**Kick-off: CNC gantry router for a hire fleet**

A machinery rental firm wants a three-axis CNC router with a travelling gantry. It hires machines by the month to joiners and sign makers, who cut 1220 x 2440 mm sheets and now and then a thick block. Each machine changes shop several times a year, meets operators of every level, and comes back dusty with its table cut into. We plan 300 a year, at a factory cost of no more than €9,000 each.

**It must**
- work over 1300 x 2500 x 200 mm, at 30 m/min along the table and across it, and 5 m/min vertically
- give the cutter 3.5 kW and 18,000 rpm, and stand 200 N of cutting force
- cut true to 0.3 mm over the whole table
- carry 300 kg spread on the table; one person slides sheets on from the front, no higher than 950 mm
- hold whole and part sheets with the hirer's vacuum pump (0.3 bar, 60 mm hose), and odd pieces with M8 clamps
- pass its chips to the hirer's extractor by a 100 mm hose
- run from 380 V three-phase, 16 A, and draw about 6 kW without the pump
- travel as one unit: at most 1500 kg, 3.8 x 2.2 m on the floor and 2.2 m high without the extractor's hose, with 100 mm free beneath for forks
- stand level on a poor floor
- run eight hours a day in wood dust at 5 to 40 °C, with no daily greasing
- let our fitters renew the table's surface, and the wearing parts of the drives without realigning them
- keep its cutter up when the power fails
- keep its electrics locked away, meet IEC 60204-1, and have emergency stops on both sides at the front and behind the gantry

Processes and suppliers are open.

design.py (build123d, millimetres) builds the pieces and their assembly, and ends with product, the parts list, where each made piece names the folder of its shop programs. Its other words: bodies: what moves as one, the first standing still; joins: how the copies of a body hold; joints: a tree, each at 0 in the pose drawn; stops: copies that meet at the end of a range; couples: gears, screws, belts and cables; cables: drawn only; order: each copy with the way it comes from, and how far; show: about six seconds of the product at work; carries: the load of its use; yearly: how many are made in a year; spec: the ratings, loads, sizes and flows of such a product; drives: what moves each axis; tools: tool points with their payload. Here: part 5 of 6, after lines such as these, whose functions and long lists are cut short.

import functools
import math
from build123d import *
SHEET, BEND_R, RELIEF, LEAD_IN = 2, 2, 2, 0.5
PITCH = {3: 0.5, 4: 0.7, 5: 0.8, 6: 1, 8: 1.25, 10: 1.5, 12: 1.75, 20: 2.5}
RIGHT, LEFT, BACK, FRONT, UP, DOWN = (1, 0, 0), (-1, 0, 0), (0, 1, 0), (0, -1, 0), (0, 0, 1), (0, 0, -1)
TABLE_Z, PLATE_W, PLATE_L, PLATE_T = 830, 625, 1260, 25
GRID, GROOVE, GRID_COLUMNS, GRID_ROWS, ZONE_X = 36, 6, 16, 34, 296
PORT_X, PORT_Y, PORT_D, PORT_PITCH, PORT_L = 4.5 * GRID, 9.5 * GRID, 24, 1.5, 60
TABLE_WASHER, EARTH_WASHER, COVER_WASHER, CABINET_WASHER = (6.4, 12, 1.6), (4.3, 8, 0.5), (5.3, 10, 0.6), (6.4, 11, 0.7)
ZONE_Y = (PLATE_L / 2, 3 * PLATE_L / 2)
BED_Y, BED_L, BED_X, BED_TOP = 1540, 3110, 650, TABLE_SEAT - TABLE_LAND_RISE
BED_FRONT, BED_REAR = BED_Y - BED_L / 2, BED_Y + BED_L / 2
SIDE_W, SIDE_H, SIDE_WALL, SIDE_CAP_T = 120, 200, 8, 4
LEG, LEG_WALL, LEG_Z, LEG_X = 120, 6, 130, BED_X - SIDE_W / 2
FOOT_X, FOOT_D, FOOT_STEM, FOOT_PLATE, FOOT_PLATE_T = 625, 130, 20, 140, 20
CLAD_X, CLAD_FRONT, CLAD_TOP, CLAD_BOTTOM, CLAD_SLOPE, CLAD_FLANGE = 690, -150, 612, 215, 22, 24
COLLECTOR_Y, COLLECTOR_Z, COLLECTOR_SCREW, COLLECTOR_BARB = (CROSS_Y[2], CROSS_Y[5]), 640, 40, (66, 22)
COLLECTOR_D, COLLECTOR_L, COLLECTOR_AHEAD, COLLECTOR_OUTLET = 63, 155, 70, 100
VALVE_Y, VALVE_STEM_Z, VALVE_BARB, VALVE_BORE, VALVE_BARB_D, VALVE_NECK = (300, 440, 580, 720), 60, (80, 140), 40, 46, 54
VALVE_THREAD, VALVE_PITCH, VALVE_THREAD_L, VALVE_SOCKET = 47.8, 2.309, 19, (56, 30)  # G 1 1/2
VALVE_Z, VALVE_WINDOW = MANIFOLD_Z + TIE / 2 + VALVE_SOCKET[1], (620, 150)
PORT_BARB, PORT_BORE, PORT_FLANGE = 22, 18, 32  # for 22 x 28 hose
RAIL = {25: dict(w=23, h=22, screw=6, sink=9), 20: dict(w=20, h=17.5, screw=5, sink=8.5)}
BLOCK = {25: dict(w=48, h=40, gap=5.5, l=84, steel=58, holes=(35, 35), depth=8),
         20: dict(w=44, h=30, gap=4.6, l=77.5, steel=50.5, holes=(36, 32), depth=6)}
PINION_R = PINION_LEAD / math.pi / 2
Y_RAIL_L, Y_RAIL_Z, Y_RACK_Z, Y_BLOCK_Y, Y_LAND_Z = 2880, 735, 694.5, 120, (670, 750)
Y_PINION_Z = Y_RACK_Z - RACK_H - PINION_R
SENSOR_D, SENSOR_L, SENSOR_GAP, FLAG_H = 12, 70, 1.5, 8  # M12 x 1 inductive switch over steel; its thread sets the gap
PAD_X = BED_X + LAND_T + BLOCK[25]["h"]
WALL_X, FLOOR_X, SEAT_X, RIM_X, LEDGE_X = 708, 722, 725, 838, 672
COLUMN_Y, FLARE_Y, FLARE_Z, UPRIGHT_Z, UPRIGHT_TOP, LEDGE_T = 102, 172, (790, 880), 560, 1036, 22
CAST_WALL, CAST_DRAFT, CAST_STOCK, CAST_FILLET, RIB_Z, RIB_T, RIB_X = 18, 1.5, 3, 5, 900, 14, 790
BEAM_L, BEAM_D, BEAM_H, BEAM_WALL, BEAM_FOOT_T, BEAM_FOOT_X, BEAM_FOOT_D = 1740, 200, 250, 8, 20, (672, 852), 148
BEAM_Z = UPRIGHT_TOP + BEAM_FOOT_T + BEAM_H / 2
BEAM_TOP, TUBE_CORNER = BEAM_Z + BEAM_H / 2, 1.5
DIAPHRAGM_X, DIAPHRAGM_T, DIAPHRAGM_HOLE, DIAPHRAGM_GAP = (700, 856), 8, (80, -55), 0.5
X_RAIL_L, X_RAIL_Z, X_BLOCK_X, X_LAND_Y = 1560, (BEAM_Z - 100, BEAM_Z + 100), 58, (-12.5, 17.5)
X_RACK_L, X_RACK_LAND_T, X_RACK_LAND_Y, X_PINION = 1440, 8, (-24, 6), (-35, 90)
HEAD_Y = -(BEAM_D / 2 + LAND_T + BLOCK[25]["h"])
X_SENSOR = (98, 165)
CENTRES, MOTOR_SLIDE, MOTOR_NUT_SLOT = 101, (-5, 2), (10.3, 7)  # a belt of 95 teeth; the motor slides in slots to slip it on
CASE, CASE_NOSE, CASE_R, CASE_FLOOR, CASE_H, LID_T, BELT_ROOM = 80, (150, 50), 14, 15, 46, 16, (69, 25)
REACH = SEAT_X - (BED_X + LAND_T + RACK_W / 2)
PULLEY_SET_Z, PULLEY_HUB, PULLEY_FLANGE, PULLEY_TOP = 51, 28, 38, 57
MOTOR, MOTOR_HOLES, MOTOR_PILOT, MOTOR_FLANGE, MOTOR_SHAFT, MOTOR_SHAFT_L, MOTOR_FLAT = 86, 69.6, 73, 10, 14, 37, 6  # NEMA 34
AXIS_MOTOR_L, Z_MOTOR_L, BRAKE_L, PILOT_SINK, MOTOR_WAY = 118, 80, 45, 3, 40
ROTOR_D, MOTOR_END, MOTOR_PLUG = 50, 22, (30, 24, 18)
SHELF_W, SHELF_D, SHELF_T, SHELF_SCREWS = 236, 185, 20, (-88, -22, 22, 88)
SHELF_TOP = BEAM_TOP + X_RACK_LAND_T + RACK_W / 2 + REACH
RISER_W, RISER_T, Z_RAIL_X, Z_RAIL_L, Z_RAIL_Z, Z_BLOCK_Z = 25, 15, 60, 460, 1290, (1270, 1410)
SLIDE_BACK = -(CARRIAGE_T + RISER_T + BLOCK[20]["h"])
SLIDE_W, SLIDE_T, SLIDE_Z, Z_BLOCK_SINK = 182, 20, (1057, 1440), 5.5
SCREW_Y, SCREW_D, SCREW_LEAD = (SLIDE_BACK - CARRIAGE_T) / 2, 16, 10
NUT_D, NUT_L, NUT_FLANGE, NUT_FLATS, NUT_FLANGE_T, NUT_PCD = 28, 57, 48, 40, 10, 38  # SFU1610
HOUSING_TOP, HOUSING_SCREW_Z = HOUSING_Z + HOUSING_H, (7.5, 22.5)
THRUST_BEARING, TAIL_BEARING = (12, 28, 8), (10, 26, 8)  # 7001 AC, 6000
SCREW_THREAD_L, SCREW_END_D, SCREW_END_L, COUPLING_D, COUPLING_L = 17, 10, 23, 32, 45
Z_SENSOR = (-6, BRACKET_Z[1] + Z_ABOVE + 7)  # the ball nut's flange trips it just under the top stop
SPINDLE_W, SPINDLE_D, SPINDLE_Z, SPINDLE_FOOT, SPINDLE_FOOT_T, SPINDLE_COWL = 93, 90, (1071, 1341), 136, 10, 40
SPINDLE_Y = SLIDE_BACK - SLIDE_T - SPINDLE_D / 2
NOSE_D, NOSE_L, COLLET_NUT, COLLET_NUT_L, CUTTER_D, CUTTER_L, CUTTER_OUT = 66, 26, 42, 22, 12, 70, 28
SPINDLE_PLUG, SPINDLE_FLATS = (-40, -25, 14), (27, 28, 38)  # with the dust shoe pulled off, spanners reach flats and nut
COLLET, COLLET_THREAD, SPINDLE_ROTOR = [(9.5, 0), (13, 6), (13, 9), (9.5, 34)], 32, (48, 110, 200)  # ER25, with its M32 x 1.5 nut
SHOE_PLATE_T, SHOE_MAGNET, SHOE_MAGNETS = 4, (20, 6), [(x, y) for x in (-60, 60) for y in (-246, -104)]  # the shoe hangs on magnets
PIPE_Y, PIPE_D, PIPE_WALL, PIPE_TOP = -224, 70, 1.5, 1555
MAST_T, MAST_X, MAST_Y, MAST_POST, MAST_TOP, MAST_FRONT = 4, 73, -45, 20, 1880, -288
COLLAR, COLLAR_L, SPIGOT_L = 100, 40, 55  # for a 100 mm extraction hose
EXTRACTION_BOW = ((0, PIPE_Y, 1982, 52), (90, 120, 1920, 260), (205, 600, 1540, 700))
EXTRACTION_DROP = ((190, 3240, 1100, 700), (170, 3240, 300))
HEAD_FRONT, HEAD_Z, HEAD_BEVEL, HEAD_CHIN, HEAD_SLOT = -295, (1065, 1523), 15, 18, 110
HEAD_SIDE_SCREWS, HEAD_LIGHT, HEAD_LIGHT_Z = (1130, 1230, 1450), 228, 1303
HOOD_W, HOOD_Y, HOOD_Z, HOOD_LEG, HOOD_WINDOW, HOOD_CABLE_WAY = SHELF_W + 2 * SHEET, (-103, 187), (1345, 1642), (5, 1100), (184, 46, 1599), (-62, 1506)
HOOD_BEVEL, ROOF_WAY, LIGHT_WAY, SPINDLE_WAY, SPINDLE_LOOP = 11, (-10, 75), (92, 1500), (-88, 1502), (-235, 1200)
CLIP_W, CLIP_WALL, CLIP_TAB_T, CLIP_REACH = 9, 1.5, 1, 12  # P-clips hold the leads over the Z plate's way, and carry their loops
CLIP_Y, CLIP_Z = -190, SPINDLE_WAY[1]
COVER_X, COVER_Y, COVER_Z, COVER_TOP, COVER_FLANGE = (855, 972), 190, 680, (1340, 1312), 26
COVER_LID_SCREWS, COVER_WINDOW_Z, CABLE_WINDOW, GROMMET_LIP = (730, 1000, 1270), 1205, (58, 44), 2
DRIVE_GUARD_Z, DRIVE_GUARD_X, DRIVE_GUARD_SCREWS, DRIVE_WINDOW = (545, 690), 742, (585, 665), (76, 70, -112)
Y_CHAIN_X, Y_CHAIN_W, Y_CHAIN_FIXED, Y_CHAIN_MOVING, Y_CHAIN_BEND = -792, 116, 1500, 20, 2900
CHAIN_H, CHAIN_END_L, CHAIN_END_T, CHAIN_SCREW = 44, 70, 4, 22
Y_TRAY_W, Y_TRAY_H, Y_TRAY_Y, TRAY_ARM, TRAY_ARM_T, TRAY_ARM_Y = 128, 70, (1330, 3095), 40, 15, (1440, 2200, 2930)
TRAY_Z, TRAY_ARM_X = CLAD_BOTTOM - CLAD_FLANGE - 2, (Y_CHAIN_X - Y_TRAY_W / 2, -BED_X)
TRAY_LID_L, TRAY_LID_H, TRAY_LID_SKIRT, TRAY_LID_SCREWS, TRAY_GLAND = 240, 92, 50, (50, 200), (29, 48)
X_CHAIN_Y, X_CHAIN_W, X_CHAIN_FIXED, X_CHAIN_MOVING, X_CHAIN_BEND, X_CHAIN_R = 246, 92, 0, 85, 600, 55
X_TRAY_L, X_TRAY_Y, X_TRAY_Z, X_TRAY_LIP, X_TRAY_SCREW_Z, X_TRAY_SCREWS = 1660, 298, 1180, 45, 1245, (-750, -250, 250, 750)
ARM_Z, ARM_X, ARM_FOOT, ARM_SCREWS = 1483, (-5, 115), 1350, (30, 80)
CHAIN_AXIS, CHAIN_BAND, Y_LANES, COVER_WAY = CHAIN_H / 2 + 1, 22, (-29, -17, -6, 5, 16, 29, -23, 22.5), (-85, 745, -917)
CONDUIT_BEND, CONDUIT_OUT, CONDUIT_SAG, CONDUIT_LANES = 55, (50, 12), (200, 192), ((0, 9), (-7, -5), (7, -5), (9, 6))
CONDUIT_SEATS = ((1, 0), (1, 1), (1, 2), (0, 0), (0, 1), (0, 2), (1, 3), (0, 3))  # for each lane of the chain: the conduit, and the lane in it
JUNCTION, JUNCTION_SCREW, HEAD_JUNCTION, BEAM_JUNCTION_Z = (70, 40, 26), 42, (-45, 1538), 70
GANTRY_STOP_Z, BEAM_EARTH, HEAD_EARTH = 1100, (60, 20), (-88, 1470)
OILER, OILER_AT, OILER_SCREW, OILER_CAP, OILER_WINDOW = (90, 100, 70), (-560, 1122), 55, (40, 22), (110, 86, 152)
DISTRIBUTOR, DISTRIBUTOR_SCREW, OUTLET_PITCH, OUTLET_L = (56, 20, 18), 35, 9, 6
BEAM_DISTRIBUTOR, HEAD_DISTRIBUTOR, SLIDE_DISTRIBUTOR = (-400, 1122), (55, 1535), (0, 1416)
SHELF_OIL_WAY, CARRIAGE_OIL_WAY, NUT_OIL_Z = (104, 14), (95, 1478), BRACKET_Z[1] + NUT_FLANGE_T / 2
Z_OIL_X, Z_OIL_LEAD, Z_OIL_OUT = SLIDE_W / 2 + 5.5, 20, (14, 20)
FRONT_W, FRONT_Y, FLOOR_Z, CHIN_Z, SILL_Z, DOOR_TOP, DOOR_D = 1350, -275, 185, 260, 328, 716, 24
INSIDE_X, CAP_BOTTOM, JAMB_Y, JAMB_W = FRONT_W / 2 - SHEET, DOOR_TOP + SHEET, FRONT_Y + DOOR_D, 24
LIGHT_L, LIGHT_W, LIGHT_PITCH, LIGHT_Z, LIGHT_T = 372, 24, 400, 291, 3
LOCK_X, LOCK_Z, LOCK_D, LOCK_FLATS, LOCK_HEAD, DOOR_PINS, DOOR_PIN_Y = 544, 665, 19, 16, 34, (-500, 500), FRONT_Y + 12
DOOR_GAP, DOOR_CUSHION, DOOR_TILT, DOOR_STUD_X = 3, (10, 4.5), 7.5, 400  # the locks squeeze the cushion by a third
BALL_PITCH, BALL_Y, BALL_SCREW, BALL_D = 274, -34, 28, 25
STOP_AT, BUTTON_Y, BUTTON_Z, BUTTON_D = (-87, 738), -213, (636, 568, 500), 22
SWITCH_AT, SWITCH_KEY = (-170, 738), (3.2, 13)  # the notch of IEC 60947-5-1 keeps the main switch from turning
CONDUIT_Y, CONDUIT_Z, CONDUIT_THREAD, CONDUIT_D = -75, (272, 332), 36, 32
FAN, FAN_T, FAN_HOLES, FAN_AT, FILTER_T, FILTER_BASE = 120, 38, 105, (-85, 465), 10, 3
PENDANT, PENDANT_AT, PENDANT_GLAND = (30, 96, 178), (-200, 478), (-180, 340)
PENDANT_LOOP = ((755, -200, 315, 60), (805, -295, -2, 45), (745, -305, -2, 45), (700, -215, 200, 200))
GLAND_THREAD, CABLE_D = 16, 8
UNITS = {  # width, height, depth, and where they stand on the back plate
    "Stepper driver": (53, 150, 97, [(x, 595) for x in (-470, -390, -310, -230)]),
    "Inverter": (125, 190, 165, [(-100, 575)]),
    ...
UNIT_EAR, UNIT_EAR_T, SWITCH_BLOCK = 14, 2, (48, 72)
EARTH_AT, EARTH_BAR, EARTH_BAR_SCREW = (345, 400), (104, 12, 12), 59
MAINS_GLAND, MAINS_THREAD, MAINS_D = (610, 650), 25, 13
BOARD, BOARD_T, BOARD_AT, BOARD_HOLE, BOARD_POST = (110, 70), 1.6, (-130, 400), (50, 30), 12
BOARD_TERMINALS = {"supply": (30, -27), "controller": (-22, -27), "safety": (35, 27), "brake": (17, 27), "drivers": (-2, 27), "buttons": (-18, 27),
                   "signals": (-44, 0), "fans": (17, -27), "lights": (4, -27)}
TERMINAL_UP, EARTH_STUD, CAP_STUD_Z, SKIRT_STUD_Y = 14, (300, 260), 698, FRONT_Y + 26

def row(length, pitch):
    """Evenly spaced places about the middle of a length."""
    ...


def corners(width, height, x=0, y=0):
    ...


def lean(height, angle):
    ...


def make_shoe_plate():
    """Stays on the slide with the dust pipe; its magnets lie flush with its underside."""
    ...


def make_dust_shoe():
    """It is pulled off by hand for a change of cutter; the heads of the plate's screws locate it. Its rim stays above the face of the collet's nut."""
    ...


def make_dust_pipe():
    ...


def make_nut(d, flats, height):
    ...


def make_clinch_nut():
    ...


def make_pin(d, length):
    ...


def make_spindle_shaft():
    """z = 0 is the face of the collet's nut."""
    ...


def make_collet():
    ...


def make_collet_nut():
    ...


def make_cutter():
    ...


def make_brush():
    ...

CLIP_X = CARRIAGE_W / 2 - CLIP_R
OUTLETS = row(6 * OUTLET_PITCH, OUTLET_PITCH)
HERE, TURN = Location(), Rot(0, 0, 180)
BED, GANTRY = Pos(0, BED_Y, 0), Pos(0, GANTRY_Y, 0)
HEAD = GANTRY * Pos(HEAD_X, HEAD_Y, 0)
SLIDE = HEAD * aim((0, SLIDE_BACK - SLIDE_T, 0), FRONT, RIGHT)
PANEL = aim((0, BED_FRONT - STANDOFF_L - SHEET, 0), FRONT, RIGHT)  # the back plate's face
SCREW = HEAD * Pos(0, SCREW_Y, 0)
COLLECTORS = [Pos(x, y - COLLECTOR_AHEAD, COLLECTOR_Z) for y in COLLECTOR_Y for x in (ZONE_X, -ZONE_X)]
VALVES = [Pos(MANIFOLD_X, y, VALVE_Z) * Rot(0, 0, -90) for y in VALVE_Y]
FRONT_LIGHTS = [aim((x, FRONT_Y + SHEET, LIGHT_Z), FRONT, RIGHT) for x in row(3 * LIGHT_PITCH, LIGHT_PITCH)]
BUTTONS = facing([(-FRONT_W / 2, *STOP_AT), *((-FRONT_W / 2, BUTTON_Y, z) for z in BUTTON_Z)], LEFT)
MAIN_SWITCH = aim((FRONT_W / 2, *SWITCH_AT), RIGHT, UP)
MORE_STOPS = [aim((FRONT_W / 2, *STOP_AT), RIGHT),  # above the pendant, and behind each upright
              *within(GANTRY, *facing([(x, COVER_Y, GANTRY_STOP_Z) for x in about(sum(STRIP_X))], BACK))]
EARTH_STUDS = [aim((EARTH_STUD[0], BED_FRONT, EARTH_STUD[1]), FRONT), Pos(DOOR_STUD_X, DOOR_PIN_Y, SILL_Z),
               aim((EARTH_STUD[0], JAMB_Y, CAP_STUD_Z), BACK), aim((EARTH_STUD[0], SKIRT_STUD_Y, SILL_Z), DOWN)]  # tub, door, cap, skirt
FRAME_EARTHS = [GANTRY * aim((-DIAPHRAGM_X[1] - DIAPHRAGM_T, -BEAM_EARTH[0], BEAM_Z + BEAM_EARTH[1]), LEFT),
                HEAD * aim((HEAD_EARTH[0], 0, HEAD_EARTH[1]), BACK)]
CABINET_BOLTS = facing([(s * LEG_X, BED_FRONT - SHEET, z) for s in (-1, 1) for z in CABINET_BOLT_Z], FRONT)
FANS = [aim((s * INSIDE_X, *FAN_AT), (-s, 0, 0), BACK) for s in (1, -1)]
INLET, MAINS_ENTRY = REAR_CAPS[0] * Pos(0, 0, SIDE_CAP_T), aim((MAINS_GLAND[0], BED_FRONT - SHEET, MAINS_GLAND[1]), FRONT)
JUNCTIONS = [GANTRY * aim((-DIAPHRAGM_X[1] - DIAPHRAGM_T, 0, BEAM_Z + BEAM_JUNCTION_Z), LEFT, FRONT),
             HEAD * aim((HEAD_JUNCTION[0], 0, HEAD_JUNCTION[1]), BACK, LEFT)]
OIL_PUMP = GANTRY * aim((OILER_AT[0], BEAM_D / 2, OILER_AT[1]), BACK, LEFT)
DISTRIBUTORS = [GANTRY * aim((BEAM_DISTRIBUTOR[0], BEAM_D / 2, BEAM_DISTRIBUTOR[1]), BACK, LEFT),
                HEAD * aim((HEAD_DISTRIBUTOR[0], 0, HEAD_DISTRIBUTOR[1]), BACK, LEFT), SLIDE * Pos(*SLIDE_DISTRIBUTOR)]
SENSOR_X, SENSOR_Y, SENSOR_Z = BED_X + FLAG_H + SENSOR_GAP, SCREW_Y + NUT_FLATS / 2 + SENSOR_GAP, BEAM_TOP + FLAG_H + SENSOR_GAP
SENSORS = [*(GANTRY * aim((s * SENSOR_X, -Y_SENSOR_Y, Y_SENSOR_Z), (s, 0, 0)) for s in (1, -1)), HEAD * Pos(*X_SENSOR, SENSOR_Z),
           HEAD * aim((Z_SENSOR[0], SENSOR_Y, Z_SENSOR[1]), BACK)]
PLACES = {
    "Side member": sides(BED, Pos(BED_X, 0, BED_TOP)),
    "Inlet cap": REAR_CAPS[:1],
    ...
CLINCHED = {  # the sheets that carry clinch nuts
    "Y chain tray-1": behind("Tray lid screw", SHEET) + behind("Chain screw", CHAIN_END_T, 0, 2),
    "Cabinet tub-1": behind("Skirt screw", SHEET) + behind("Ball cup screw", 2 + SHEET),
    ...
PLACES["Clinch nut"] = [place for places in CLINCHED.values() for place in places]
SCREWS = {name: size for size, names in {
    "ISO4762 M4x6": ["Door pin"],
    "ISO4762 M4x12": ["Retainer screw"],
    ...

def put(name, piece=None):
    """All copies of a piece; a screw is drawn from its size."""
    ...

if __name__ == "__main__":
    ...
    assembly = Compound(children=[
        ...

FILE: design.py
        *put("Spindle bolt"),  # Spindle bolt
        *put("Spindle shaft", make_spindle_shaft()),  # Spindle shaft
        *put("Collet", make_collet()),  # Collet
        *put("Collet nut", make_collet_nut()),  # Collet nut
        *put("Cutter", make_cutter()),  # Cutter
        *put("Shoe plate", make_shoe_plate()),  # Shoe plate
        *put("Shoe magnet", make_pin(*SHOE_MAGNET)),  # Shoe magnet
        *put("Dust shoe", make_dust_shoe()),  # Dust shoe
        *put("Shoe screw"),  # Shoe screw
        *put("Dust pipe", make_dust_pipe()),  # Dust pipe
        *put("Brush", make_brush()),  # Brush
        *put("Brush screw"),  # Brush screw
        *put("Brush nut", make_nut(4, 7, 5)),  # Brush nut
        *put("Clinch nut", make_clinch_nut()),  # Clinch nut
    ])


# ---------------------------------------------------------------- cables and hoses
def on(body, frame, *points):
    """Corners (x, y, z) or (x, y, z, radius) of a cable's way, on a body."""
    return [(body, (frame * Pos(*point[:3])).position, *point[3:]) for point in points]


def cable(d, *runs, finish="black rubber"):
    """Straight runs from corner to corner, bent to 3.2 diameters where a corner has no radius of its own."""
    stations = [station for run in runs for station in run]
    legs = [b[1] - a[1] for a, b in zip(stations, stations[1:])]
    ways = [leg.normalized() for leg in legs]
    needs = [0, *(lean((*station[2:], 3.2 * d)[0], a.get_angle(b) / 2) for station, a, b in zip(stations[1:], ways, ways[1:])), 0]
    room = [min(1, leg.length / max(a + b, 1)) for leg, a, b in zip(legs, needs, needs[1:])]
    through = [(*stations[0][:2], ways[0])]
    for k, (body, point, *_) in enumerate(stations[1:], 1):
        reach = needs[k] * min(room[k - 1:k + 1])
        for way, step in zip(ways[k - 1:k + 1], (-reach, reach)):
            if (point + way * step - through[-1][1]).length > 0.5:
                through.append((body, point + way * step, way))
    return {"d": d, "finish": finish, "through": [[body, [round(v, 2) for v in point], [round(v, 4) for v in way]] for body, point, way in through]}


def terminal(name, across=0, k=0):
    """A terminal on the front of a unit, in the back plate's frame."""
    _, height, depth, spots = UNITS[name]
    return spots[k][0] + across, spots[k][1] + TERMINAL_UP - height / 2, depth


def board_terminal(name):
    x, y = BOARD_TERMINALS[name]
    return BOARD_AT[0] + x, BOARD_AT[1] + y, BOARD_POST - SHEET + BOARD_T


def drop(point, out, level):
    """From a terminal forward to out, and up or down to level."""
    x, z, _ = point
    return on("bed", PANEL, point, (x, z, out), (x, level, out))


def link(d, start, end, level, out=0, **finish):
    out = max(start[2], end[2]) + 3.5 * d + out
    return cable(d, drop(start, out, level), drop(end, out, level)[::-1], **finish)


def conduit(k, across=0, up=0):
    """From inside the cabinet, along the bed's left side, and into the tray."""
    z, x, end = CONDUIT_Z[k] + up, Y_CHAIN_X + TRAY_GLAND[0] * (1 - 2 * k) - across, TRAY_Z + TRAY_GLAND[1] + up
    y, out, sag = CONDUIT_Y - across, -CLAD_X - CONDUIT_OUT[k] - CONDUIT_BEND - across, CONDUIT_SAG[1] + up
    return on("bed", HERE, (10 - FRONT_W / 2, y, z), (out, y, z, CONDUIT_BEND + across), (x + 25 * k, CONDUIT_SAG[0] + 80 * k, sag + 20 * k, 500),
              (x, Y_TRAY_Y[0] / 2, sag, 2000),
              (x, Y_TRAY_Y[0] - 200, end, 900), (x, Y_TRAY_Y[0] + 10, end))


def y_chain(lane, margin=-CHAIN_END_L / 2, inward=0):
    """Along the tray, round the bend, and back to the left upright."""
    x, low, high = Y_CHAIN_X + lane, TRAY_Z + SHEET + CHAIN_AXIS + inward, DRIVE_GUARD_Z[0] - CHAIN_AXIS - inward
    r = (high - low) / 2
    return [*on("bed", HERE, (x, Y_CHAIN_FIXED - margin, low), (x, Y_CHAIN_BEND + r, low, r), (x, Y_CHAIN_BEND + r, high, r)),
            *on("gantry", GANTRY, (x, Y_CHAIN_MOVING - margin, high))]


def x_chain(lane, margin=-CHAIN_END_L / 2, inward=0):
    """Along the tray behind the beam, round the bend, and up to the arm on the hood."""
    y, low, high, r = X_CHAIN_Y + lane, X_TRAY_Z + SHEET + CHAIN_AXIS + inward, ARM_Z + CHAIN_AXIS - inward, X_CHAIN_R - inward
    return [*on("gantry", GANTRY, (X_CHAIN_FIXED - margin, y, low), (X_CHAIN_BEND + r, y, low, r), (X_CHAIN_BEND + r, y, low + 1.75 * r, r)),
            *on("carriage", HEAD, (X_CHAIN_MOVING + CHAIN_END_L, y - HEAD_Y, high, 200), (X_CHAIN_MOVING - margin, y - HEAD_Y, high))]


def to_cover(start, k):
    """The k-th cable from its terminal in the cabinet through a conduit and the Y chain, and up the upright into the left cover."""
    lane, pipe, (across, up) = Y_LANES[k], CONDUIT_SEATS[k][0], CONDUIT_LANES[CONDUIT_SEATS[k][1]]
    way, out, level = conduit(pipe, across, up), start[2] + 38, CONDUIT_Z[pipe] + up
    x, rise = Y_CHAIN_X + lane, DRIVE_WINDOW[2]
    return [*drop(start, out, level), *on("bed", HERE, (60 - FRONT_W / 2, CONDUIT_Y - across, level)), *way[1:-1],
            *on("bed", HERE, (way[-1][1].X, Y_TRAY_Y[0] + 40, way[-1][1].Z)), *y_chain(lane, CHAIN_END_L)[:-1],
            *on("gantry", GANTRY, (x, rise, DRIVE_GUARD_Z[0] - CHAIN_AXIS), (x, rise, DRIVE_GUARD_Z[0] + 60), (x, COVER_WAY[0], COVER_WAY[1] + lane),
                (COVER_WAY[2] + lane, COVER_WAY[0], COVER_WAY[1] + lane))]


def to_hood(lane):
    """From the left cover through its window and the X chain into the hood."""
    x, z, window = COVER_WAY[2] + lane, COVER_WINDOW_Z, HOOD_CABLE_WAY[0]
    return [*on("gantry", GANTRY, (x, X_CHAIN_Y - lane, z)), *x_chain(-lane, CHAIN_END_L)[:-1],
            *on("carriage", HEAD, (window + lane, X_CHAIN_Y - HEAD_Y - lane, ARM_Z + CHAIN_AXIS))]


def up_cover(lane):
    return on("gantry", GANTRY, (COVER_WAY[2] + lane, COVER_WAY[0], COVER_WINDOW_Z))


def plug(body, motor, length, out=30):
    """Into the plug on a motor's rear cover."""
    z = length + MOTOR_PLUG[2] / 2
    return on(body, motor, (MOTOR_PLUG[0] + out, 0, z), (MOTOR_PLUG[0], 0, z))


def through_beam(across):
    """From the right cover to the left one, by the holes in the diaphragms."""
    return on("gantry", GANTRY, *((x, across, BEAM_Z + DIAPHRAGM_HOLE[1]) for x in (-COVER_WAY[2], COVER_WAY[2] + 24)))


def socket(k, x, side=-1):
    """Into a socket on the lower (or upper) side of a junction box."""
    return on(("gantry", "carriage")[k], JUNCTIONS[k], (x, side * (JUNCTION[1] / 2 + 30), JUNCTION[2] / 2),
              (x, side * JUNCTION[1] / 2, JUNCTION[2] / 2))


def switch_lead(k):
    return on(("gantry", "carriage")[k // 2], SENSORS[k], (0, 0, SENSOR_L), (0, 0, SENSOR_L + 15))


def outlet(k, n, out=14):
    """From a metering valve of the distributor on gantry, carriage or slide."""
    tip = DISTRIBUTOR[2] + OUTLET_L
    return on(("gantry", "carriage", "slide")[k], DISTRIBUTORS[k], (OUTLETS[n], 0, tip), (OUTLETS[n], 0, tip + out))


def oil_port(k, side, out=14):
    """Into a distributor's end."""
    return on(("gantry", "carriage", "slide")[k], DISTRIBUTORS[k],
              *((side * (DISTRIBUTOR[0] / 2 + v), 0, DISTRIBUTOR[2] / 2 + 2) for v in (out, 0)))


def down_upright(s, n, y):
    """Along the beam's back, and down between the side guard and the upright's wall."""
    x, back, under = s * (WALL_X - 4), BEAM_D / 2 + DISTRIBUTOR[2] + OUTLET_L + 14, UPRIGHT_TOP + 10 + 5 * (n % 3)
    return [*outlet(0, n), *on("gantry", GANTRY, (BEAM_DISTRIBUTOR[0] - OUTLETS[n], back, under), (x, back, under), (x, back, UPRIGHT_TOP - 60),
                               (x, y, RIB_Z), (x, y, BED_TOP - 8), (s * Y_OIL_X, y, BED_TOP - 30))]


def under_shelf(n):
    """From the head's distributor down through the shelf."""
    x, y = SHELF_OIL_WAY[0] + 4 * math.cos(0.4 * math.pi * n), SHELF_OIL_WAY[1] + 4 * math.sin(0.4 * math.pi * n)
    return [*outlet(1, n), *on("carriage", HEAD, (HEAD_DISTRIBUTOR[0] - OUTLETS[n], DISTRIBUTOR[2] + OUTLET_L + 14, HEAD_DISTRIBUTOR[1] - 40),
                               (x, y, SHELF_TOP + 70), (x, y, SHELF_TOP - SHELF_T - 16))]


def to_z_block(s, n, k):
    """From the slide's distributor round the Z plate's edge, and between the blocks to the inner end of the lower (k = 0) or the upper one."""
    z, front = Z_BLOCK_ENDS[k] + Z_OIL_LEAD * (1 - 2 * k), SLIDE_BACK - SLIDE_T - DISTRIBUTOR[2] - OUTLET_L
    return [*outlet(2, n, Z_OIL_OUT[k]), *on("slide", HEAD, (s * Z_OIL_X, front, z), (s * Z_OIL_X, Z_OIL_Y, z), (s * Z_RAIL_X, Z_OIL_Y, z),
                                             (s * Z_RAIL_X, Z_OIL_Y, Z_BLOCK_ENDS[k]))]


def through_clip(s, up=0):
    """Forward through the clip on the head's right (s = 1) or left side."""
    return on("carriage", HEAD, *((s * CLIP_X, y, CLIP_Z + up) for y in (CLIP_Y + 2 * CLIP_W, SPINDLE_LOOP[0])))


Y_OIL_X, Y_OIL_Z, X_OIL_Y, Z_OIL_Y = PAD_X - 9, Y_RAIL_Z + 18, 6, SLIDE_BACK + 6
X_BLOCK_END, Z_BLOCK_ENDS = X_BLOCK_X - BLOCK[25]["l"] / 2, [z + s * BLOCK[20]["l"] / 2 for z, s in zip(Z_BLOCK_Z, (1, -1))]
DRIVERS = [terminal("Stepper driver", 12, k) for k in range(4)]
_, LANE_X, LANE_SIGNAL, LANE_Z, LANE_SPINDLE, _, LANE_STOP, LANE_EARTH = Y_LANES
LANE_OIL = LANE_STOP  # the stop cable ends on the gantry, and leaves its lane of the X chain free
ARM_WAY_Z, PLUG_X = ARM_Z + CHAIN_AXIS, SEAT_X + CASE_H + LID_T + AXIS_MOTOR_L + MOTOR_PLUG[2] / 2
SPINDLE_PLUG_AT = (SPINDLE_PLUG[0], SPINDLE_Y + SPINDLE_PLUG[1], SPINDLE_Z[1] + SPINDLE_COWL + SPINDLE_PLUG[2])
MAINS_RISE, MAINS_FLOOR = (MAINS_GLAND[0], SWITCH_AT[0]), BED_TOP - SIDE_H + SIDE_WALL + MAINS_D / 2 + 1
EARTH = [(EARTH_AT[0] + u, EARTH_AT[1], EARTH_BAR[2]) for u in row(96, 8)]
GREY_WIRE, EARTH_WIRE, CLEAR_HOSE = {"finish": "grey rubber"}, {"finish": "#6fa32b rubber"}, {"finish": "#cfc9bb rubber"}

# Supply rails
#   380 V, three phases and neutral, 16 A: mains inlet > cable of 5 x 2.5 mm2 inside the right side member > main switch > breaker >
#   mains filter > contactor > inverter (9 A), and through a 6 A breaker and the inrush limiter the transformer (5.3 A).
#   70 V AC, 28 A: transformer, one end of its secondary earthed > 6 mm2 > four fuses of 8 A > four stepper drivers of 7.2 A peak. All axes at
#   their rated force and full speed give 1080 W at the shafts, and draw some 1950 VA.
#   24 V DC, 6.3 A: power supply (230 V with its own fuse, ahead of the contactor) > relay board, fused 4 A > controller 0.4 A, fans 0.5 A, lights 0.6 A,
#   safety relay and contactor coil 0.4 A, brake 0.5 A, oil pump 0.4 A, switches 0.04 A. The controller gives the pendant its 5 V.
# Motors: left Y, X, Z and right Y on drivers 1 to 4 (6 A, Z 4.2 A), each by a shielded cable of 4 x 1.5 mm2; Z has 2 x 0.5 mm2 more
#   for its brake. The steppers have no encoders.
# Spindle: inverter (9 A), by the same shielded cable of 4 x 1.5 mm2; its fan sits on its shaft. The braking resistor takes its 900 J in 3 s.
# Signal cable, 12 x 0.34 mm2: relay board > junction box in the left cover (both Y switches, oil pump) > junction box in the hood
#   (X and Z switches, head light). The relay board passes the four switches on to the controller's home and limit inputs.
# Stop: four stop buttons (left, above the pendant, behind each upright) lie in series in both channels of the safety relay; so do "off" and the
#   transformer's thermal cut-out. Its instant contacts open READY and the inverter's run input: the controller ends the program and ramps the
#   axes down, and the inverter brakes the cutter. 4 s later its delayed contacts drop the contactor and the inverter's safe-torque-off input.
#   "On" resets it only if the contactor's mirror contact shows that it has opened. That restores the supply and starts nothing: the controller
#   holds its alarm, with ENABLE and the spindle's run command low, until it is cleared on the pendant and the axes are homed.
# READY: 24 V > safety relay > contactor's auxiliary contact > ready outputs of the four drivers in series > relay board > controller's stop input.
#   A tripped breaker, a blown fuse or a driver's alarm so stops the program too.
# Brake: relay K1 frees it 0.5 s after ENABLE, and only while READY is there; it closes at once when either goes.
# The third button switches the lights. Fans and the three front light bars hang on the relay board. Both fans blow in through their filters;
#   the air leaves by the floor's slots.
# Earth: mains cable > earth bar > cabinet, door, cap, skirt, bed, inverter, transformer and power supply, each by its own lead; the spindle by
#   the fourth core of its cable; beam and carriage by a flexing green-yellow lead of 6 mm2 through both chains; covers and trays by toothed
#   washers under their screws. The chains' end brackets have combs, to which the cables are tied.
cables = [
    # motors and spindle
    cable(CABLE_D, to_cover(DRIVERS[0], 0)[:-1],
          on("gantry", GANTRY, (-PLUG_X, COVER_WAY[0], COVER_WAY[1] + Y_LANES[0]), (-PLUG_X, COVER_WAY[0], Y_PINION_Z + CENTRES + 90),
             (-PLUG_X, 0, Y_PINION_Z + CENTRES + 90)),
          plug("gantry", PLACES["Axis motor"][1], AXIS_MOTOR_L)[1:]),
    cable(CABLE_D, to_cover(DRIVERS[1], 1), up_cover(LANE_X), to_hood(LANE_X),
          on("carriage", HEAD, (HOOD_CABLE_WAY[0] + LANE_X, X_PINION[1], ARM_WAY_Z)), plug("carriage", PLACES["Axis motor"][2], AXIS_MOTOR_L, 100)),
    cable(CABLE_D, to_cover(DRIVERS[2], 3), up_cover(LANE_Z), to_hood(LANE_Z),
          on("carriage", HEAD, (HOOD_CABLE_WAY[0] + LANE_Z, 130, ARM_WAY_Z), (*ROOF_WAY, ARM_WAY_Z + 40)),
          plug("carriage", PLACES["Z motor"][0], Z_MOTOR_L + BRAKE_L, ROOF_WAY[1] - SCREW_Y - MOTOR_PLUG[0])),
    cable(CABLE_D, to_cover(DRIVERS[3], 5), on("gantry", GANTRY, (COVER_WAY[2] + Y_LANES[5], 0, BEAM_Z - 180)), through_beam(0)[::-1],
          plug("gantry", PLACES["Axis motor"][0], AXIS_MOTOR_L, 90)),
    cable(CABLE_D, to_cover(terminal("Inverter", -30), 4), up_cover(LANE_SPINDLE), to_hood(LANE_SPINDLE),
          on("carriage", HEAD, (HOOD_CABLE_WAY[0] + LANE_SPINDLE, 150, ARM_WAY_Z), (SPINDLE_WAY[0], 70, SPINDLE_WAY[1]),
             (SPINDLE_WAY[0], SLIDE_BACK, SPINDLE_WAY[1])), through_clip(-1),
          # a hanging loop in the head's cover gives the slack for Z
          on("slide", HEAD, (SPINDLE_WAY[0], *SPINDLE_LOOP, 40), (SPINDLE_WAY[0], SPINDLE_PLUG_AT[1], SPINDLE_LOOP[1], 40),
             (SPINDLE_WAY[0], *SPINDLE_PLUG_AT[1:]), SPINDLE_PLUG_AT)),
    # switches, lights and oil pump on the gantry
    cable(CABLE_D, to_cover(board_terminal("signals"), 2), on("gantry", GANTRY, (COVER_WAY[2] + LANE_SIGNAL, COVER_WAY[0], BEAM_Z - 40)),
          socket(0, 24)),
    cable(6, socket(0, -24)[::-1], on("gantry", GANTRY, (COVER_WAY[2] + LANE_SIGNAL, 110, COVER_WINDOW_Z)), to_hood(LANE_SIGNAL),
          on("carriage", HEAD, (HOOD_CABLE_WAY[0] + LANE_SIGNAL, 90, ARM_WAY_Z - 22)), socket(1, 24)),
    cable(4, switch_lead(0), on("gantry", GANTRY, (RIM_X - 30, *COVER_WAY[:2]), (-COVER_WAY[2], *COVER_WAY[:2])), through_beam(-20), socket(0, 8)),
    cable(4, switch_lead(1),
          on("gantry", GANTRY, (-SENSOR_X - SENSOR_L - 15, -95, COVER_WAY[1] + 50), (-RIM_X, -60, COVER_WAY[1] + 80), (COVER_WAY[2], 20, FLARE_Z[1])),
          socket(0, -8)),
    cable(4, switch_lead(2)[:1], on("carriage", HEAD, (*X_SENSOR, ARM_WAY_Z - 35), (0, X_SENSOR[1], ARM_WAY_Z - 35)), socket(1, -24)),
    cable(4, switch_lead(3), on("carriage", HEAD, (HEAD_JUNCTION[0], SENSOR_L, Z_SENSOR[1] + 22)), socket(1, -8)),
    cable(4, socket(1, 8)[::-1],
          on("carriage", HEAD, (LIGHT_WAY[0] - 60, 28, LIGHT_WAY[1] - 20), (LIGHT_WAY[0], 28, LIGHT_WAY[1]),
             (LIGHT_WAY[0], SLIDE_BACK, LIGHT_WAY[1])), through_clip(1, 2),
          on("carriage", HEAD, (LIGHT_WAY[0], HEAD_FRONT + 20, LIGHT_WAY[1]), (0, HEAD_FRONT + 7, LIGHT_WAY[1] - 20),
             (0, HEAD_FRONT + 7, HEAD_LIGHT_Z + HEAD_LIGHT / 2 + 8))),
    cable(4, socket(0, 0, 1)[::-1],
          on("gantry", GANTRY, (COVER_WAY[2], 90, COVER_WINDOW_Z + 12), (COVER_WAY[2], COVER_Y + 20, COVER_WINDOW_Z + 12),
             (-X_TRAY_L / 2 - 15, COVER_Y + 20, OILER_AT[1] + 25),
                                       (-X_TRAY_L / 2 + 60, BEAM_D / 2 + 35, OILER_AT[1] + 25),
                                       (OILER_AT[0] - OILER[0] / 2, BEAM_D / 2 + 35, OILER_AT[1] + 25))),
    # power in the cabinet
    cable(MAINS_D, on("bed", INLET, (0, 0, -30), (0, 0, -160)),
          on("bed", HERE, (LEG_X, BED_REAR - 400, MAINS_FLOOR), (MAINS_GLAND[0], 250, MAINS_FLOOR), (MAINS_GLAND[0], 100, MAINS_GLAND[1]),
                                                                    (*MAINS_RISE, MAINS_GLAND[1]), (*MAINS_RISE, SWITCH_AT[1] - SWITCH_BLOCK[0] / 2)),
          **GREY_WIRE),
    cable(8, on("bed", MAIN_SWITCH, (0, 0, -SHEET - SWITCH_BLOCK[1]), (0, 0, -130)), on("bed", PANEL, (545, 670, 100)),
          drop(terminal("Breaker", 12), 100, 650)[::-1], **GREY_WIRE),
    link(8, terminal("Breaker", -12), terminal("Mains filter", 12), 500, **GREY_WIRE),
    link(8, terminal("Mains filter", -12), terminal("Contactor", 8), 500, **GREY_WIRE),
    link(6, terminal("Mains filter"), terminal("Power supply", 40), 455, **GREY_WIRE),
    link(8, terminal("Contactor", -8), terminal("Inverter", 30), 440, **GREY_WIRE),
    link(6, terminal("Contactor"), terminal("Transformer breaker", 8), 545, **GREY_WIRE),
    link(6, terminal("Transformer breaker", -8), terminal("Inrush limiter", -8), 520, **GREY_WIRE),
    link(6, terminal("Inrush limiter", 8), terminal("Transformer", 20), 405, 15, **GREY_WIRE),
    link(8, terminal("Transformer", -20), terminal("Driver fuses", 16), 460, **GREY_WIRE),
    *(link(6, terminal("Driver fuses", 8 * k - 16), terminal("Stepper driver", 0, k), 440 + 8 * k, **GREY_WIRE) for k in range(4)),
    link(6, terminal("Braking resistor"), terminal("Inverter", 14), 452, **GREY_WIRE),
    link(5, terminal("Power supply", -40), board_terminal("supply"), 330, **GREY_WIRE),
    # earth
    cable(4, on("bed", MAINS_ENTRY, (-9, 0, 26), (-9, 0, 54)), on("bed", PANEL, (MAINS_GLAND[0] - 30, 480, 40)), drop(EARTH[11], 40, 480)[::-1],
          **EARTH_WIRE),
    link(4, EARTH[0], terminal("Inverter", 38), 430, **EARTH_WIRE),
    link(4, EARTH[1], terminal("Power supply", 48), 335, **EARTH_WIRE),
    cable(4, drop(EARTH[4], 30, 470), on("bed", CABINET_BOLTS[-1], (0, 0, 40), (0, 0, CABINET_WASHER[2] + 6)), **EARTH_WIRE),
    cable(4, drop(EARTH[3], 90, 230), on("bed", PANEL, (DOOR_STUD_X + 80, 230, 130), (DOOR_STUD_X + 80, 450, 190)),
          on("door", EARTH_STUDS[1], (0, 0, 120), (0, 0, 12)), **EARTH_WIRE),
    cable(4, drop(EARTH[2], 30, EARTH_STUD[1] + 40),
          on("bed", HERE, (EARTH_STUD[0], BED_FRONT - 10, EARTH_STUD[1] + 40), (EARTH_STUD[0], BED_FRONT - 5, EARTH_STUD[1] + 3)), **EARTH_WIRE),
    link(4, EARTH[5], terminal("Transformer", 44), 468, **EARTH_WIRE),
    *(cable(4, drop(EARTH[k], 150, level), on("bed", stud, (0, 0, 40), (0, 0, 12)), **EARTH_WIRE)
      for k, level, stud in ((6, CAP_STUD_Z - 60, EARTH_STUDS[2]), (7, LIGHT_Z, EARTH_STUDS[3]))),
    cable(5, to_cover(EARTH[8], 7), on("gantry", GANTRY, (COVER_WAY[2] + LANE_EARTH, COVER_WAY[0], BEAM_Z - 40)),
          on("gantry", FRAME_EARTHS[0], (0, 0, 24), (0, 0, 3)), **EARTH_WIRE),
    cable(5, on("gantry", FRAME_EARTHS[0], (0, 0, 3), (0, 0, 30)), on("gantry", GANTRY, (COVER_WAY[2] + LANE_EARTH, 110, COVER_WINDOW_Z)),
          to_hood(LANE_EARTH), on("carriage", HEAD, (HOOD_CABLE_WAY[0] + LANE_EARTH, 140, ARM_WAY_Z)),
          on("carriage", FRAME_EARTHS[1], (0, 0, 70), (0, 0, 3)), **EARTH_WIRE),
    # stop circuit
    *(cable(4, drop(terminal("Safety relay", -12), 200 + 5 * k, 500), on("bed", PANEL, (math.copysign(560, button.position.X), 500, 200 + 5 * k)),
            on("bed", button, (0, 0, -80), (0, 0, -45))) for k, button in enumerate([*BUTTONS[:3], MORE_STOPS[0]])),
    cable(4, to_cover(terminal("Safety relay", -4), 6), on("gantry", GANTRY, (COVER_WAY[2] + LANE_STOP, COVER_WAY[0], GANTRY_STOP_Z)),
          on("gantry", MORE_STOPS[1], (0, 0, -90), (0, 0, -45))),
    cable(4, on("gantry", MORE_STOPS[2], (0, 0, -45), (0, 0, -110)), through_beam(20), on("gantry", MORE_STOPS[1], (0, 0, -110), (0, 0, -45))),
    link(5, terminal("Safety relay", 12), terminal("Contactor", 14), 470),
    link(4, terminal("Safety relay", 4), terminal("Inverter", -14), 464),
    link(4, terminal("Safety relay", 4), terminal("Transformer", 60), 474),
    link(4, board_terminal("safety"), terminal("Safety relay", -4), 456),

    *(link(4, board_terminal("drivers"), terminal("Stepper driver", -4, k), 462 + 5 * k) for k in (0, 3)),
    *(link(3, terminal("Stepper driver", 4, k), terminal("Stepper driver", -4, k + 1), 505) for k in range(3)),
    # control in the cabinet
    *(link(4, terminal("Motion controller", 12 * k - 50), terminal("Stepper driver", -12, k), 440 + 8 * k) for k in range(4)),
    link(4, terminal("Motion controller", 16), terminal("Inverter"), 430),
    link(6, terminal("Motion controller", 32), board_terminal("controller"), 320),
    link(4, board_terminal("brake"), DRIVERS[2], 472),
    cable(4, drop(board_terminal("buttons"), 220, 500), on("bed", PANEL, (-560, 500, 220)), on("bed", BUTTONS[3], (0, 0, -80), (0, 0, -45))),
    *(cable(3, drop(board_terminal("fans"), 150, 315), on("bed", PANEL, (math.copysign(560, fan.position.X), 315, 150)),
            on("bed", fan, (0, side * (FAN / 2 + 30), FAN_T / 2), (0, side * FAN / 2, FAN_T / 2)))
      for fan, side in zip(FANS, (1, -1))),
    *(cable(3, drop(board_terminal("lights"), 170, LIGHT_Z), on("bed", light, (0, 0, -40), (0, 0, -10))) for light in FRONT_LIGHTS),
    # the pendant's cable hangs in a loop to the floor
    cable(CABLE_D, drop(terminal("Motion controller", 48), 159, PENDANT_GLAND[1] - 50),
          on("bed", HERE, (INSIDE_X - 80, PENDANT_GLAND[0], PENDANT_GLAND[1] - 50), (INSIDE_X - 40, *PENDANT_GLAND),
             (FRONT_W / 2 + 48, *PENDANT_GLAND), *PENDANT_LOOP),
          on("bed", PLACES["Pendant"][0], (PENDANT[0] / 2, 0, -100, 200), (PENDANT[0] / 2, 0, 0))),
    # conduits, and the side bands of each cable chain
    *(cable(CONDUIT_D, conduit(k)) for k in (0, 1)),
    *(cable(CHAIN_BAND, y_chain(lane, inward=v)) for lane, v in corners(Y_CHAIN_W - CHAIN_BAND, CHAIN_H - CHAIN_BAND)),
    *(cable(CHAIN_BAND, x_chain(lane, inward=v)) for lane, v in corners(X_CHAIN_W - CHAIN_BAND, CHAIN_H - CHAIN_BAND)),
    # oil: pump > distributor on the beam > by the X chain to that on the carriage > by a hanging loop to that on the slide
    cable(4, on("gantry", OIL_PUMP, *((-OILER[0] / 2 - v, 0, DISTRIBUTOR[2] + 12) for v in (0, 25))), oil_port(0, 1, 25), **CLEAR_HOSE),
    cable(4, oil_port(0, -1)[::-1],
          on("gantry", GANTRY, (BEAM_DISTRIBUTOR[0] + DISTRIBUTOR[0] / 2 + 14, OILER_WINDOW[2] + 30, OILER_AT[1]),
             (OILER_AT[0] + 30, OILER_WINDOW[2] + 30, X_TRAY_Z - 30), (OILER_AT[0] + 30, OILER_WINDOW[2] + 30, COVER_WINDOW_Z + 10),
             (BEAM_DISTRIBUTOR[0], X_CHAIN_Y - LANE_OIL, COVER_WINDOW_Z)), to_hood(LANE_OIL)[1:],
          on("carriage", HEAD, (HOOD_CABLE_WAY[0] + LANE_OIL, 150, ARM_WAY_Z), (8, 70, HEAD_DISTRIBUTOR[1] - 10)), oil_port(1, 1, 18), **CLEAR_HOSE),
    cable(4, oil_port(1, -1)[::-1],
          on("carriage", HEAD, (CARRIAGE_OIL_WAY[0], 20, CARRIAGE_OIL_WAY[1]), (CARRIAGE_OIL_WAY[0], SLIDE_BACK, CARRIAGE_OIL_WAY[1])),
          through_clip(1, -2),
          on("slide", HEAD, (CARRIAGE_OIL_WAY[0], *SPINDLE_LOOP, 40), (CARRIAGE_OIL_WAY[0], SPINDLE_Y, SPINDLE_LOOP[1], 40),
             (CARRIAGE_OIL_WAY[0], SPINDLE_Y, SLIDE_DISTRIBUTOR[1] - 60)), oil_port(2, 1, 60), **CLEAR_HOSE),
    # a metered line to each of the twelve blocks, the three pinions and the ball nut; an outlet on the carriage and one on the slide are plugged
    *(cable(4, down_upright(s, n + k, 30 * v),
            on("gantry", GANTRY, (s * Y_OIL_X, 30 * v, Y_OIL_Z), (s * Y_OIL_X, v * (Y_BLOCK_Y - BLOCK[25]["l"] / 2), Y_OIL_Z)), **CLEAR_HOSE)
      for s, n in ((1, 0), (-1, 3)) for k, v in enumerate((1, -1))),
    *(cable(4, down_upright(s, n, 50), on("gantry", GANTRY, (s * Y_OIL_X, 50, Y_PINION_Z), (s * (SEAT_X - REACH), 50, Y_PINION_Z),
                                          (s * (SEAT_X - REACH), PINION_R, Y_PINION_Z)), **CLEAR_HOSE) for s, n in ((1, 2), (-1, 5))),
    *(cable(4, under_shelf(n), on("carriage", HEAD, (2 * s, X_OIL_Y, BEAM_TOP + 25), (2 * s, X_OIL_Y, X_RAIL_Z[1]),
                                  (s * X_BLOCK_END, X_OIL_Y, X_RAIL_Z[1])), **CLEAR_HOSE) for n, s in ((0, 1), (1, -1))),
    *(cable(4, under_shelf(n),
            on("carriage", HEAD, *((x * s, X_OIL_Y, z) for x, z in ((6, BEAM_TOP + 25), (6, BEAM_Z + 60), (X_BLOCK_X, BEAM_Z + 35), (X_BLOCK_X, BEAM_Z - 35),
                                                                  (2, BEAM_Z - 60), (2, X_RAIL_Z[0]), (X_BLOCK_END, X_RAIL_Z[0])))), **CLEAR_HOSE)
      for n, s in ((2, 1), (3, -1))),
    cable(4, under_shelf(4), on("carriage", HEAD, (X_PINION[0], 40, SHELF_TOP - REACH), (X_PINION[0], X_PINION[1] - PINION_R, SHELF_TOP - REACH)),
          **CLEAR_HOSE),
    *(cable(4, to_z_block(s, n, k), **CLEAR_HOSE) for s, valves in ((-1, (0, 1)), (1, (5, 4))) for k, n in enumerate(valves)),
    cable(4, outlet(2, 2), on("slide", SLIDE, (0, NUT_OIL_Z, DISTRIBUTOR[2] + OUTLET_L + 14)),
          on("slide", SCREW, (0, -NUT_FLATS / 2, NUT_OIL_Z)), **CLEAR_HOSE),
    # vacuum: four ports to the zone's collector, and that to its valve; the hoses are pushed over the barbs, but drawn to their tips
    *(cable(PORT_BARB + 6, on("bed", Pos(place.position.X, 0, 0), (u, zone + v, TABLE_Z - GROOVE - PORT_L), (u, zone + v, COLLECTOR_Z),
                              (u, place.position.Y + math.copysign(COLLECTOR_BARB[1], v), COLLECTOR_Z),
                              (math.copysign(COLLECTOR_BARB[0], u), place.position.Y + math.copysign(COLLECTOR_BARB[1], v), COLLECTOR_Z)), **CLEAR_HOSE)
      for place, zone in zip(COLLECTORS, sorted(2 * ZONE_Y)) for u, v in corners(2 * PORT_X, 2 * PORT_Y)),
    *(cable(VALVE_BARB_D + 4, on("bed", place, (0, -COLLECTOR_OUTLET, 0), (0, -COLLECTOR_OUTLET - 48, 0)),
            on("bed", HERE, *((place.position.X, y, VALVE_Z + VALVE_BARB[1]) for y in (BED_Y, VALVE_Y[k]) if y < place.position.Y)),
            on("bed", VALVES[k], (0, -VALVE_BARB[0], VALVE_BARB[1])), **CLEAR_HOSE) for place, k in zip(COLLECTORS, (1, 0, 3, 2))),
    # dust: a stretch hose from the shoe's pipe to the bracket, and the extractor's hose, which hangs down behind the machine
    cable(PIPE_D, on("slide", HEAD, (0, PIPE_Y, PIPE_TOP), (0, PIPE_Y, PIPE_TOP + 20)),
          on("carriage", HEAD, (-24, PIPE_Y, PIPE_TOP + 110), (0, PIPE_Y, MAST_TOP - SPIGOT_L - 40), (0, PIPE_Y, MAST_TOP - MAST_T - SPIGOT_L)),
          finish="#9c8578 rubber"),
    cable(COLLAR, on("carriage", HEAD, (0, PIPE_Y, MAST_TOP + COLLAR_L), *EXTRACTION_BOW), on("bed", HERE, *EXTRACTION_DROP), **CLEAR_HOSE),
]


# ---------------------------------------------------------------- product
NAVY, WHITE, GREY = "#1d2a5c paint", "#dcdce4 paint", "#3b4245 paint"


def copies(*names):
    return [f"{name}-{k + 1}" for name in names for k in range(len(PLACES[name]))]


def share(k, of, *names):
    """The k-th of so many equal shares of each piece's copies: a side, a reducer, a zone."""
    return [copy for name in names for copy in copies(name)[k * len(PLACES[name]) // of:(k + 1) * len(PLACES[name]) // of]]


def clinch_nuts(*sheets):
    hosts = [sheet for sheet, places in CLINCHED.items() for _ in places]
    return [nut for nut, host in zip(copies("Clinch nut"), hosts) if host in sheets]


def made(material, finish, *names):
    return {name: {"folder": name.lower().replace(" ", "_").replace("-", "_"), "material": material, "finish": finish} for name in names}


def bought(title, material, finish, grams, threads=()):
    return {"bought": title, "material": material, "finish": finish, "grams": grams, **({"threads": list(threads)} if threads else {})}


def thread(male, d, pitch, start, way, length):
    return {"male": male, "d": d, "pitch": pitch, "from": list(start), "to": list(Vector(start) + Vector(way) * length)}


def block_threads(size):
    d = RAIL[size]["screw"]
    return [thread(False, d, PITCH[d], (x, y, BLOCK[size]["h"]), DOWN, BLOCK[size]["depth"]) for x, y in corners(*BLOCK[size]["holes"])]


def fine(male, d, pitch, z0, z1):
    return [{"male": male, "d": d, "pitch": pitch, "from": [0, 0, z0], "to": [0, 0, z1]}]


GUIDE_25, GUIDE_20 = "linear guide HGR25 with HGH25CA blocks", "linear guide HGR20 with HGH20CA blocks"
RACK_SET = "helical rack and pinion set, module 1.5, 24 teeth"
AXIS_MOTOR, Z_MOTOR = "stepper motor NEMA 34, 8.5 N m, 6 A", "stepper motor NEMA 34, 4.5 N m, 4.2 A, with spring-applied brake 4 N m, 24 V 11 W"
SPINDLE, BALL_SCREW = "air-cooled spindle motor 3.5 kW 380 V, 18000 rpm, ER25 collet", "ball screw SFU1610 with machined ends"
BALL_UNIT, CAM_LOCK, VALVE = "ball transfer unit CY-25A", "keyed cam lock 19 mm with dust cap", "PVC ball valve DN40, G 1 1/2, with hose elbow"
SWITCH = "rotary main switch, three poles, 25 A 380 V, 22 mm mounting"

pieces = {
    **made("mild steel S235", GREY, "Side member", "Side member cap", "Inlet cap", "Cross member", "Rear cross member", "Front leg", "Leg",
           "Table land", "Slot land", "Cross tie", "Long tie", "Manifold", "Vacuum inlet", "Tray arm", "Y land",
           "Beam", "Diaphragm", "Beam foot", "X rail land", "X rack land"),
    **made("mild steel S235", NAVY, "Foot plate", "Hose bracket", "Chain arm", "Dust pipe", "Hose spigot", "Bracket arm", "Shoe plate"),
    **made("steel DC01", NAVY, "Side guard", "Rear deck", "Right cladding", "Left cladding", "Rear cladding", "Y chain tray", "Tray lid",
           "Cabinet tub", "Right cabinet side", "Left cabinet side", "Cap", "Skirt",
           "Flare strip", "Right cheek", "Left cheek", "Cover lid", "Drive guard", "X chain tray", "Right head side", "Left head side", "Head front",
           "Hood", "Hood side", "Dust shoe"),
    **made("steel DC01", WHITE, "Door", "Door stay", "White strip", "White panel"),
    **made("galvanised steel DX51D", "zinc steel", "Back plate"),
    **made("stainless steel 304", "stainless steel", "Hose collar"),
    **made("cast iron", GREY, "Upright"),
    **made("phenolic laminate", "#4a4846 plastic", "Vacuum plate"),
    **made("aluminium 6063-T6", "aluminium", "T-slot strip", "Edge strip"),
    **made("aluminium 6061-T6", "aluminium", "Y buffer block", "X buffer block", "Reducer housing", "Reducer lid", "Carriage plate", "Striker",
           "Shelf", "Z motor plate", "Riser", "Nut bracket", "Z plate", "Tail support", "Jack block"),
    **made("aluminium 6061-T6", NAVY, "Hose post"),
    **made("steel C45", "blackened steel", "Pinion shaft", "Thrust housing", "Bearing spacer"),
    **made("mild steel S235", "blackened steel", "Retainer"),
    **made("acrylic", "#1238ff plastic", "Front diffuser", "Head diffuser"),
    **made("FR4", "green plastic", "Relay board"),
    **{name: {"bought": size, **({"finish": "zinc steel"} if "ISO7380" in size else {})} for name, size in SCREWS.items()},
    **{name: {"bought": size} for name, size in {
        "Foot nut": "ISO4032 M20", "Strip nut": "ISO4032 M4", "Brush nut": "ISO10511 M4", "Motor nut": "ISO4032 M6", "Clinch nut": "CLINCH M4",
        "Reducer washer": "ISO7089 M8", "Beam dowel": "ISO2338 10x30", "Lid dowel": "ISO2338 4x20", "Seat dowel": "ISO2338 6x30", "Carriage dowel": "ISO2338 5x12",
        "Slide dowel": "ISO2338 5x12",
        "Table washer": "ISO7089 M6", "Earth stud": "STUD M4x12", "Earth nut": "ISO4032 M4", "Back plate standoff": "STANDOFF M4x14",
        "Board standoff": "STANDOFF M3x12",
        "Shaft bearing outer": "BEARING 6004", "Shaft bearing inner": "BEARING 6004", "Tail bearing outer": "BEARING 6000",
        "Tail bearing inner": "BEARING 6000"}.items()},
    "Strip stud": {"bought": "STUD M4x12", "finish": WHITE},
    "Panel standoff": {"bought": "STANDOFF M4x16", "finish": WHITE},
    "Thrust bearing outer": bought("angular contact ball bearing 7001 AC", "steel", "steel", 14),
    "Thrust bearing inner": bought("angular contact ball bearing 7001 AC", "steel", "steel", 7),
    "Screw locknut": bought("bearing locknut RN12, M12 x 1, with locking screw", "steel", "blackened steel", 12,
                            fine(False, THRUST_BEARING[0], 1, 0, 7)),
    "Y rail": bought(GUIDE_25, "steel", "steel", 9250),
    "X rail": bought(GUIDE_25, "steel", "steel", 5010),
    "Z rail": bought(GUIDE_20, "steel", "steel", 1020),
    "Y block": bought(GUIDE_25, "steel", "steel", 510, block_threads(25)),
    "X block": bought(GUIDE_25, "steel", "steel", 510, block_threads(25)),
    "Z block": bought(GUIDE_20, "steel", "steel", 300, block_threads(20)),
    "Y rack": bought(RACK_SET, "steel", "steel", 9900),  # two lengths of 1440, butted with a gauge rack and drawn as one
    "X rack": bought(RACK_SET, "steel", "steel", 4950),
    **{name: bought("rail hole cap C6", "PA6", "#1f7a58 plastic", 0.2) for name in ("Y rail cap", "X rail cap")},
    "Pinion": bought(RACK_SET, "steel", "blackened steel", 200),
    "Key": bought("parallel key DIN 6885 A 6 x 6 x 22", "steel", "steel", 6),
    "Large pulley": bought("timing pulley 5MGT, 80 teeth, one flange, bore 22 H7 with keyway P9", "aluminium", "aluminium", 480),
    "Small pulley": bought("timing pulley 5MGT, 20 teeth, one flange, bore 14", "steel", "blackened steel", 170,
                           [thread(False, 6, PITCH[6], (PULLEY_HUB / 2, 0, PULLEY_SET_Z), LEFT, (PULLEY_HUB - MOTOR_SHAFT) / 2)]),
    "Belt": bought("timing belt 475-5MGT-25", "rubber", "black rubber", 48),
    "Axis motor": bought(AXIS_MOTOR, "steel", "black paint", 2800),
    "Axis rotor": bought(AXIS_MOTOR, "steel", "steel", 1100),
    "Z motor": bought(Z_MOTOR, "steel", "black paint", 2600),
    "Z rotor": bought(Z_MOTOR, "steel", "steel", 600),
    "Ball screw": bought(BALL_SCREW, "steel", "steel", 550, fine(True, THRUST_BEARING[0], 1, HOUSING_TOP + SCREW_THREAD_L, HOUSING_TOP + 3)),
    "Ball nut": bought(BALL_SCREW, "steel", "steel", 240),
    "Coupling": bought("clamp-type jaw coupling 32 x 45, bores 10 and 14", "aluminium", "aluminium", 80),
    "Stop ring": bought("rubber buffer ring 17 x 28 x 10", "rubber", "black rubber", 5),
    "Spindle": bought(SPINDLE, "aluminium", "aluminium", 6500),
    "Spindle shaft": bought(SPINDLE, "steel", "steel", 1950, fine(True, COLLET_THREAD, 1.5, COLLET[2][1], COLLET_NUT_L + 2)),
    "Collet": bought("ER25 clamping collet, 12 mm", "steel", "steel", 80),
    "Collet nut": bought("ER25 clamping nut M32 x 1.5", "steel", "blackened steel", 120, fine(False, COLLET_THREAD, 1.5, COLLET[1][1], COLLET_NUT_L)),
    "Cutter": bought("carbide-tipped router cutter 12 x 70, two flutes", "steel", "steel", 50),
    "Brush": bought("strip brush, nylon bristles in a flexible back", "rubber", "#d9cfc4 plastic", 150),
    "Hose clip": bought("worm-drive hose clip 60-80", "stainless steel", "stainless steel", 30),
    "Shoe magnet": bought("ferrite pot magnet 20 x 6, 30 N", "magnet", "zinc steel", 10),
    "Arm plug": bought("ribbed end plug for tube 20 x 2", "HDPE", "#d9cfc4 plastic", 2),
    "Collar clip": bought("worm-drive hose clip 90-110", "stainless steel", "stainless steel", 38),
    **{name: bought("conical buffer 34 x 40 with M8 stud", "rubber", "#e8dccb plastic", 45, fine(True, 8, PITCH[8], 0, -12))
       for name in ("Y buffer", "X buffer")},
    "Foot": bought("levelling foot 130, M20", "steel", "zinc steel", 2000, fine(True, FOOT_STEM, PITCH[FOOT_STEM], LEG_Z + 30, 68)),
    "Vacuum port": bought("tank fitting M24 x 1.5 with hose barb", "PVC", "#d8442c plastic", 16, fine(True, PORT_D, PORT_PITCH, 0, -24)),
    "Gasket cord": bought("closed-cell foam gasket cord 7 x 9", "foam", "black rubber", 35),
    "Slot cord": bought("closed-cell foam gasket cord 7 x 9, 2 m", "foam", "black rubber", 20),
    "Zone collector": bought("hose distributor, four barbs 22 and one 46", "PVC", "grey plastic", 280),
    "Zone valve": bought(VALVE, "PVC", "grey plastic", 480, fine(True, VALVE_THREAD, VALVE_PITCH, 0, -VALVE_THREAD_L)),
    "Valve socket": bought("weld socket G 1 1/2 x 30", "mild steel S235", GREY, 160,
                           fine(False, VALVE_THREAD, VALVE_PITCH, VALVE_SOCKET[1], VALVE_SOCKET[1] - VALVE_THREAD_L - 3)),
    "Valve handle": bought(VALVE, "PVC", "red plastic", 30),
    "Ball cup": bought(BALL_UNIT, "steel", "chrome", 110),
    "Loading ball": bought(BALL_UNIT, "steel", "chrome", 65),
    "Lock": bought(CAM_LOCK, "zinc", "#2b2b2b paint", 90, fine(True, LOCK_D, 1, -1, -20)),
    "Lock cam": bought(CAM_LOCK, "steel", "chrome", 60),
    "Lock nut": bought("lock nut M19 x 1", "steel", "zinc steel", 7, fine(False, LOCK_D, 1, 0, 4)),
    "Front light bar": bought("LED light bar, blue, 24 V 4 W", "aluminium", "aluminium", 110),
    "Head light bar": bought("LED light bar, blue, 24 V 2.5 W", "aluminium", "aluminium", 70),
    "Stop button": bought("emergency stop button 22 mm, twist release, 2 NC, 24 V 3 A", "PA6", "red plastic", 60, fine(True, BUTTON_D, 1, -1, -14)),
    "Push button": bought("push button switch 22 mm, momentary, 1 NO and 1 NC, 24 V 3 A", "PA6", "#2f9e6b plastic", 35,
                          fine(True, BUTTON_D, 1, -1, -14)),
    "Light button": bought("push button switch 22 mm, latching, 24 V 3 A", "PA6", "#2f9e6b plastic", 35, fine(True, BUTTON_D, 1, -1, -14)),
    "Main switch": bought(SWITCH, "PA6", "black plastic", 150, fine(True, BUTTON_D, 1, 7, 0)),
    "Switch knob": bought(SWITCH, "PA6", "black plastic", 10),
    "Door cushion": bought("self-adhesive foam strip 10 x 4.5", "foam", "black rubber", 8),
    "Cabinet washer": bought("toothed lock washer DIN 6798 A 6.4", "steel", "zinc steel", 0.3),
    **{f"{name} washer": bought("toothed lock washer DIN 6798 A 4.3", "steel", "zinc steel", 0.13) for name in ("Earth", "Cover lid", "Head front")},
    **{f"{name} washer": bought("toothed lock washer DIN 6798 A 5.3", "steel", "zinc steel", 0.25)
       for name in ("Y tray", "Cheek", "Drive guard", "X tray", "Frame earth", "Head side", "Hood")},
    "Grommet": bought("cable grommet 58 x 44 for 2 mm sheet", "rubber", "black rubber", 7),
    "Wide grommet": bought("edge grommet 76 x 70 for 2 mm sheet", "rubber", "black rubber", 10),
    "Button nut": bought("lock nut M22 x 1", "PA6", "black plastic", 2, fine(False, BUTTON_D, 1, 0, 5)),
    "Conduit gland": bought("conduit gland M36 x 1.5", "PA6", "black plastic", 30, fine(True, CONDUIT_THREAD, 1.5, 0, -10)),
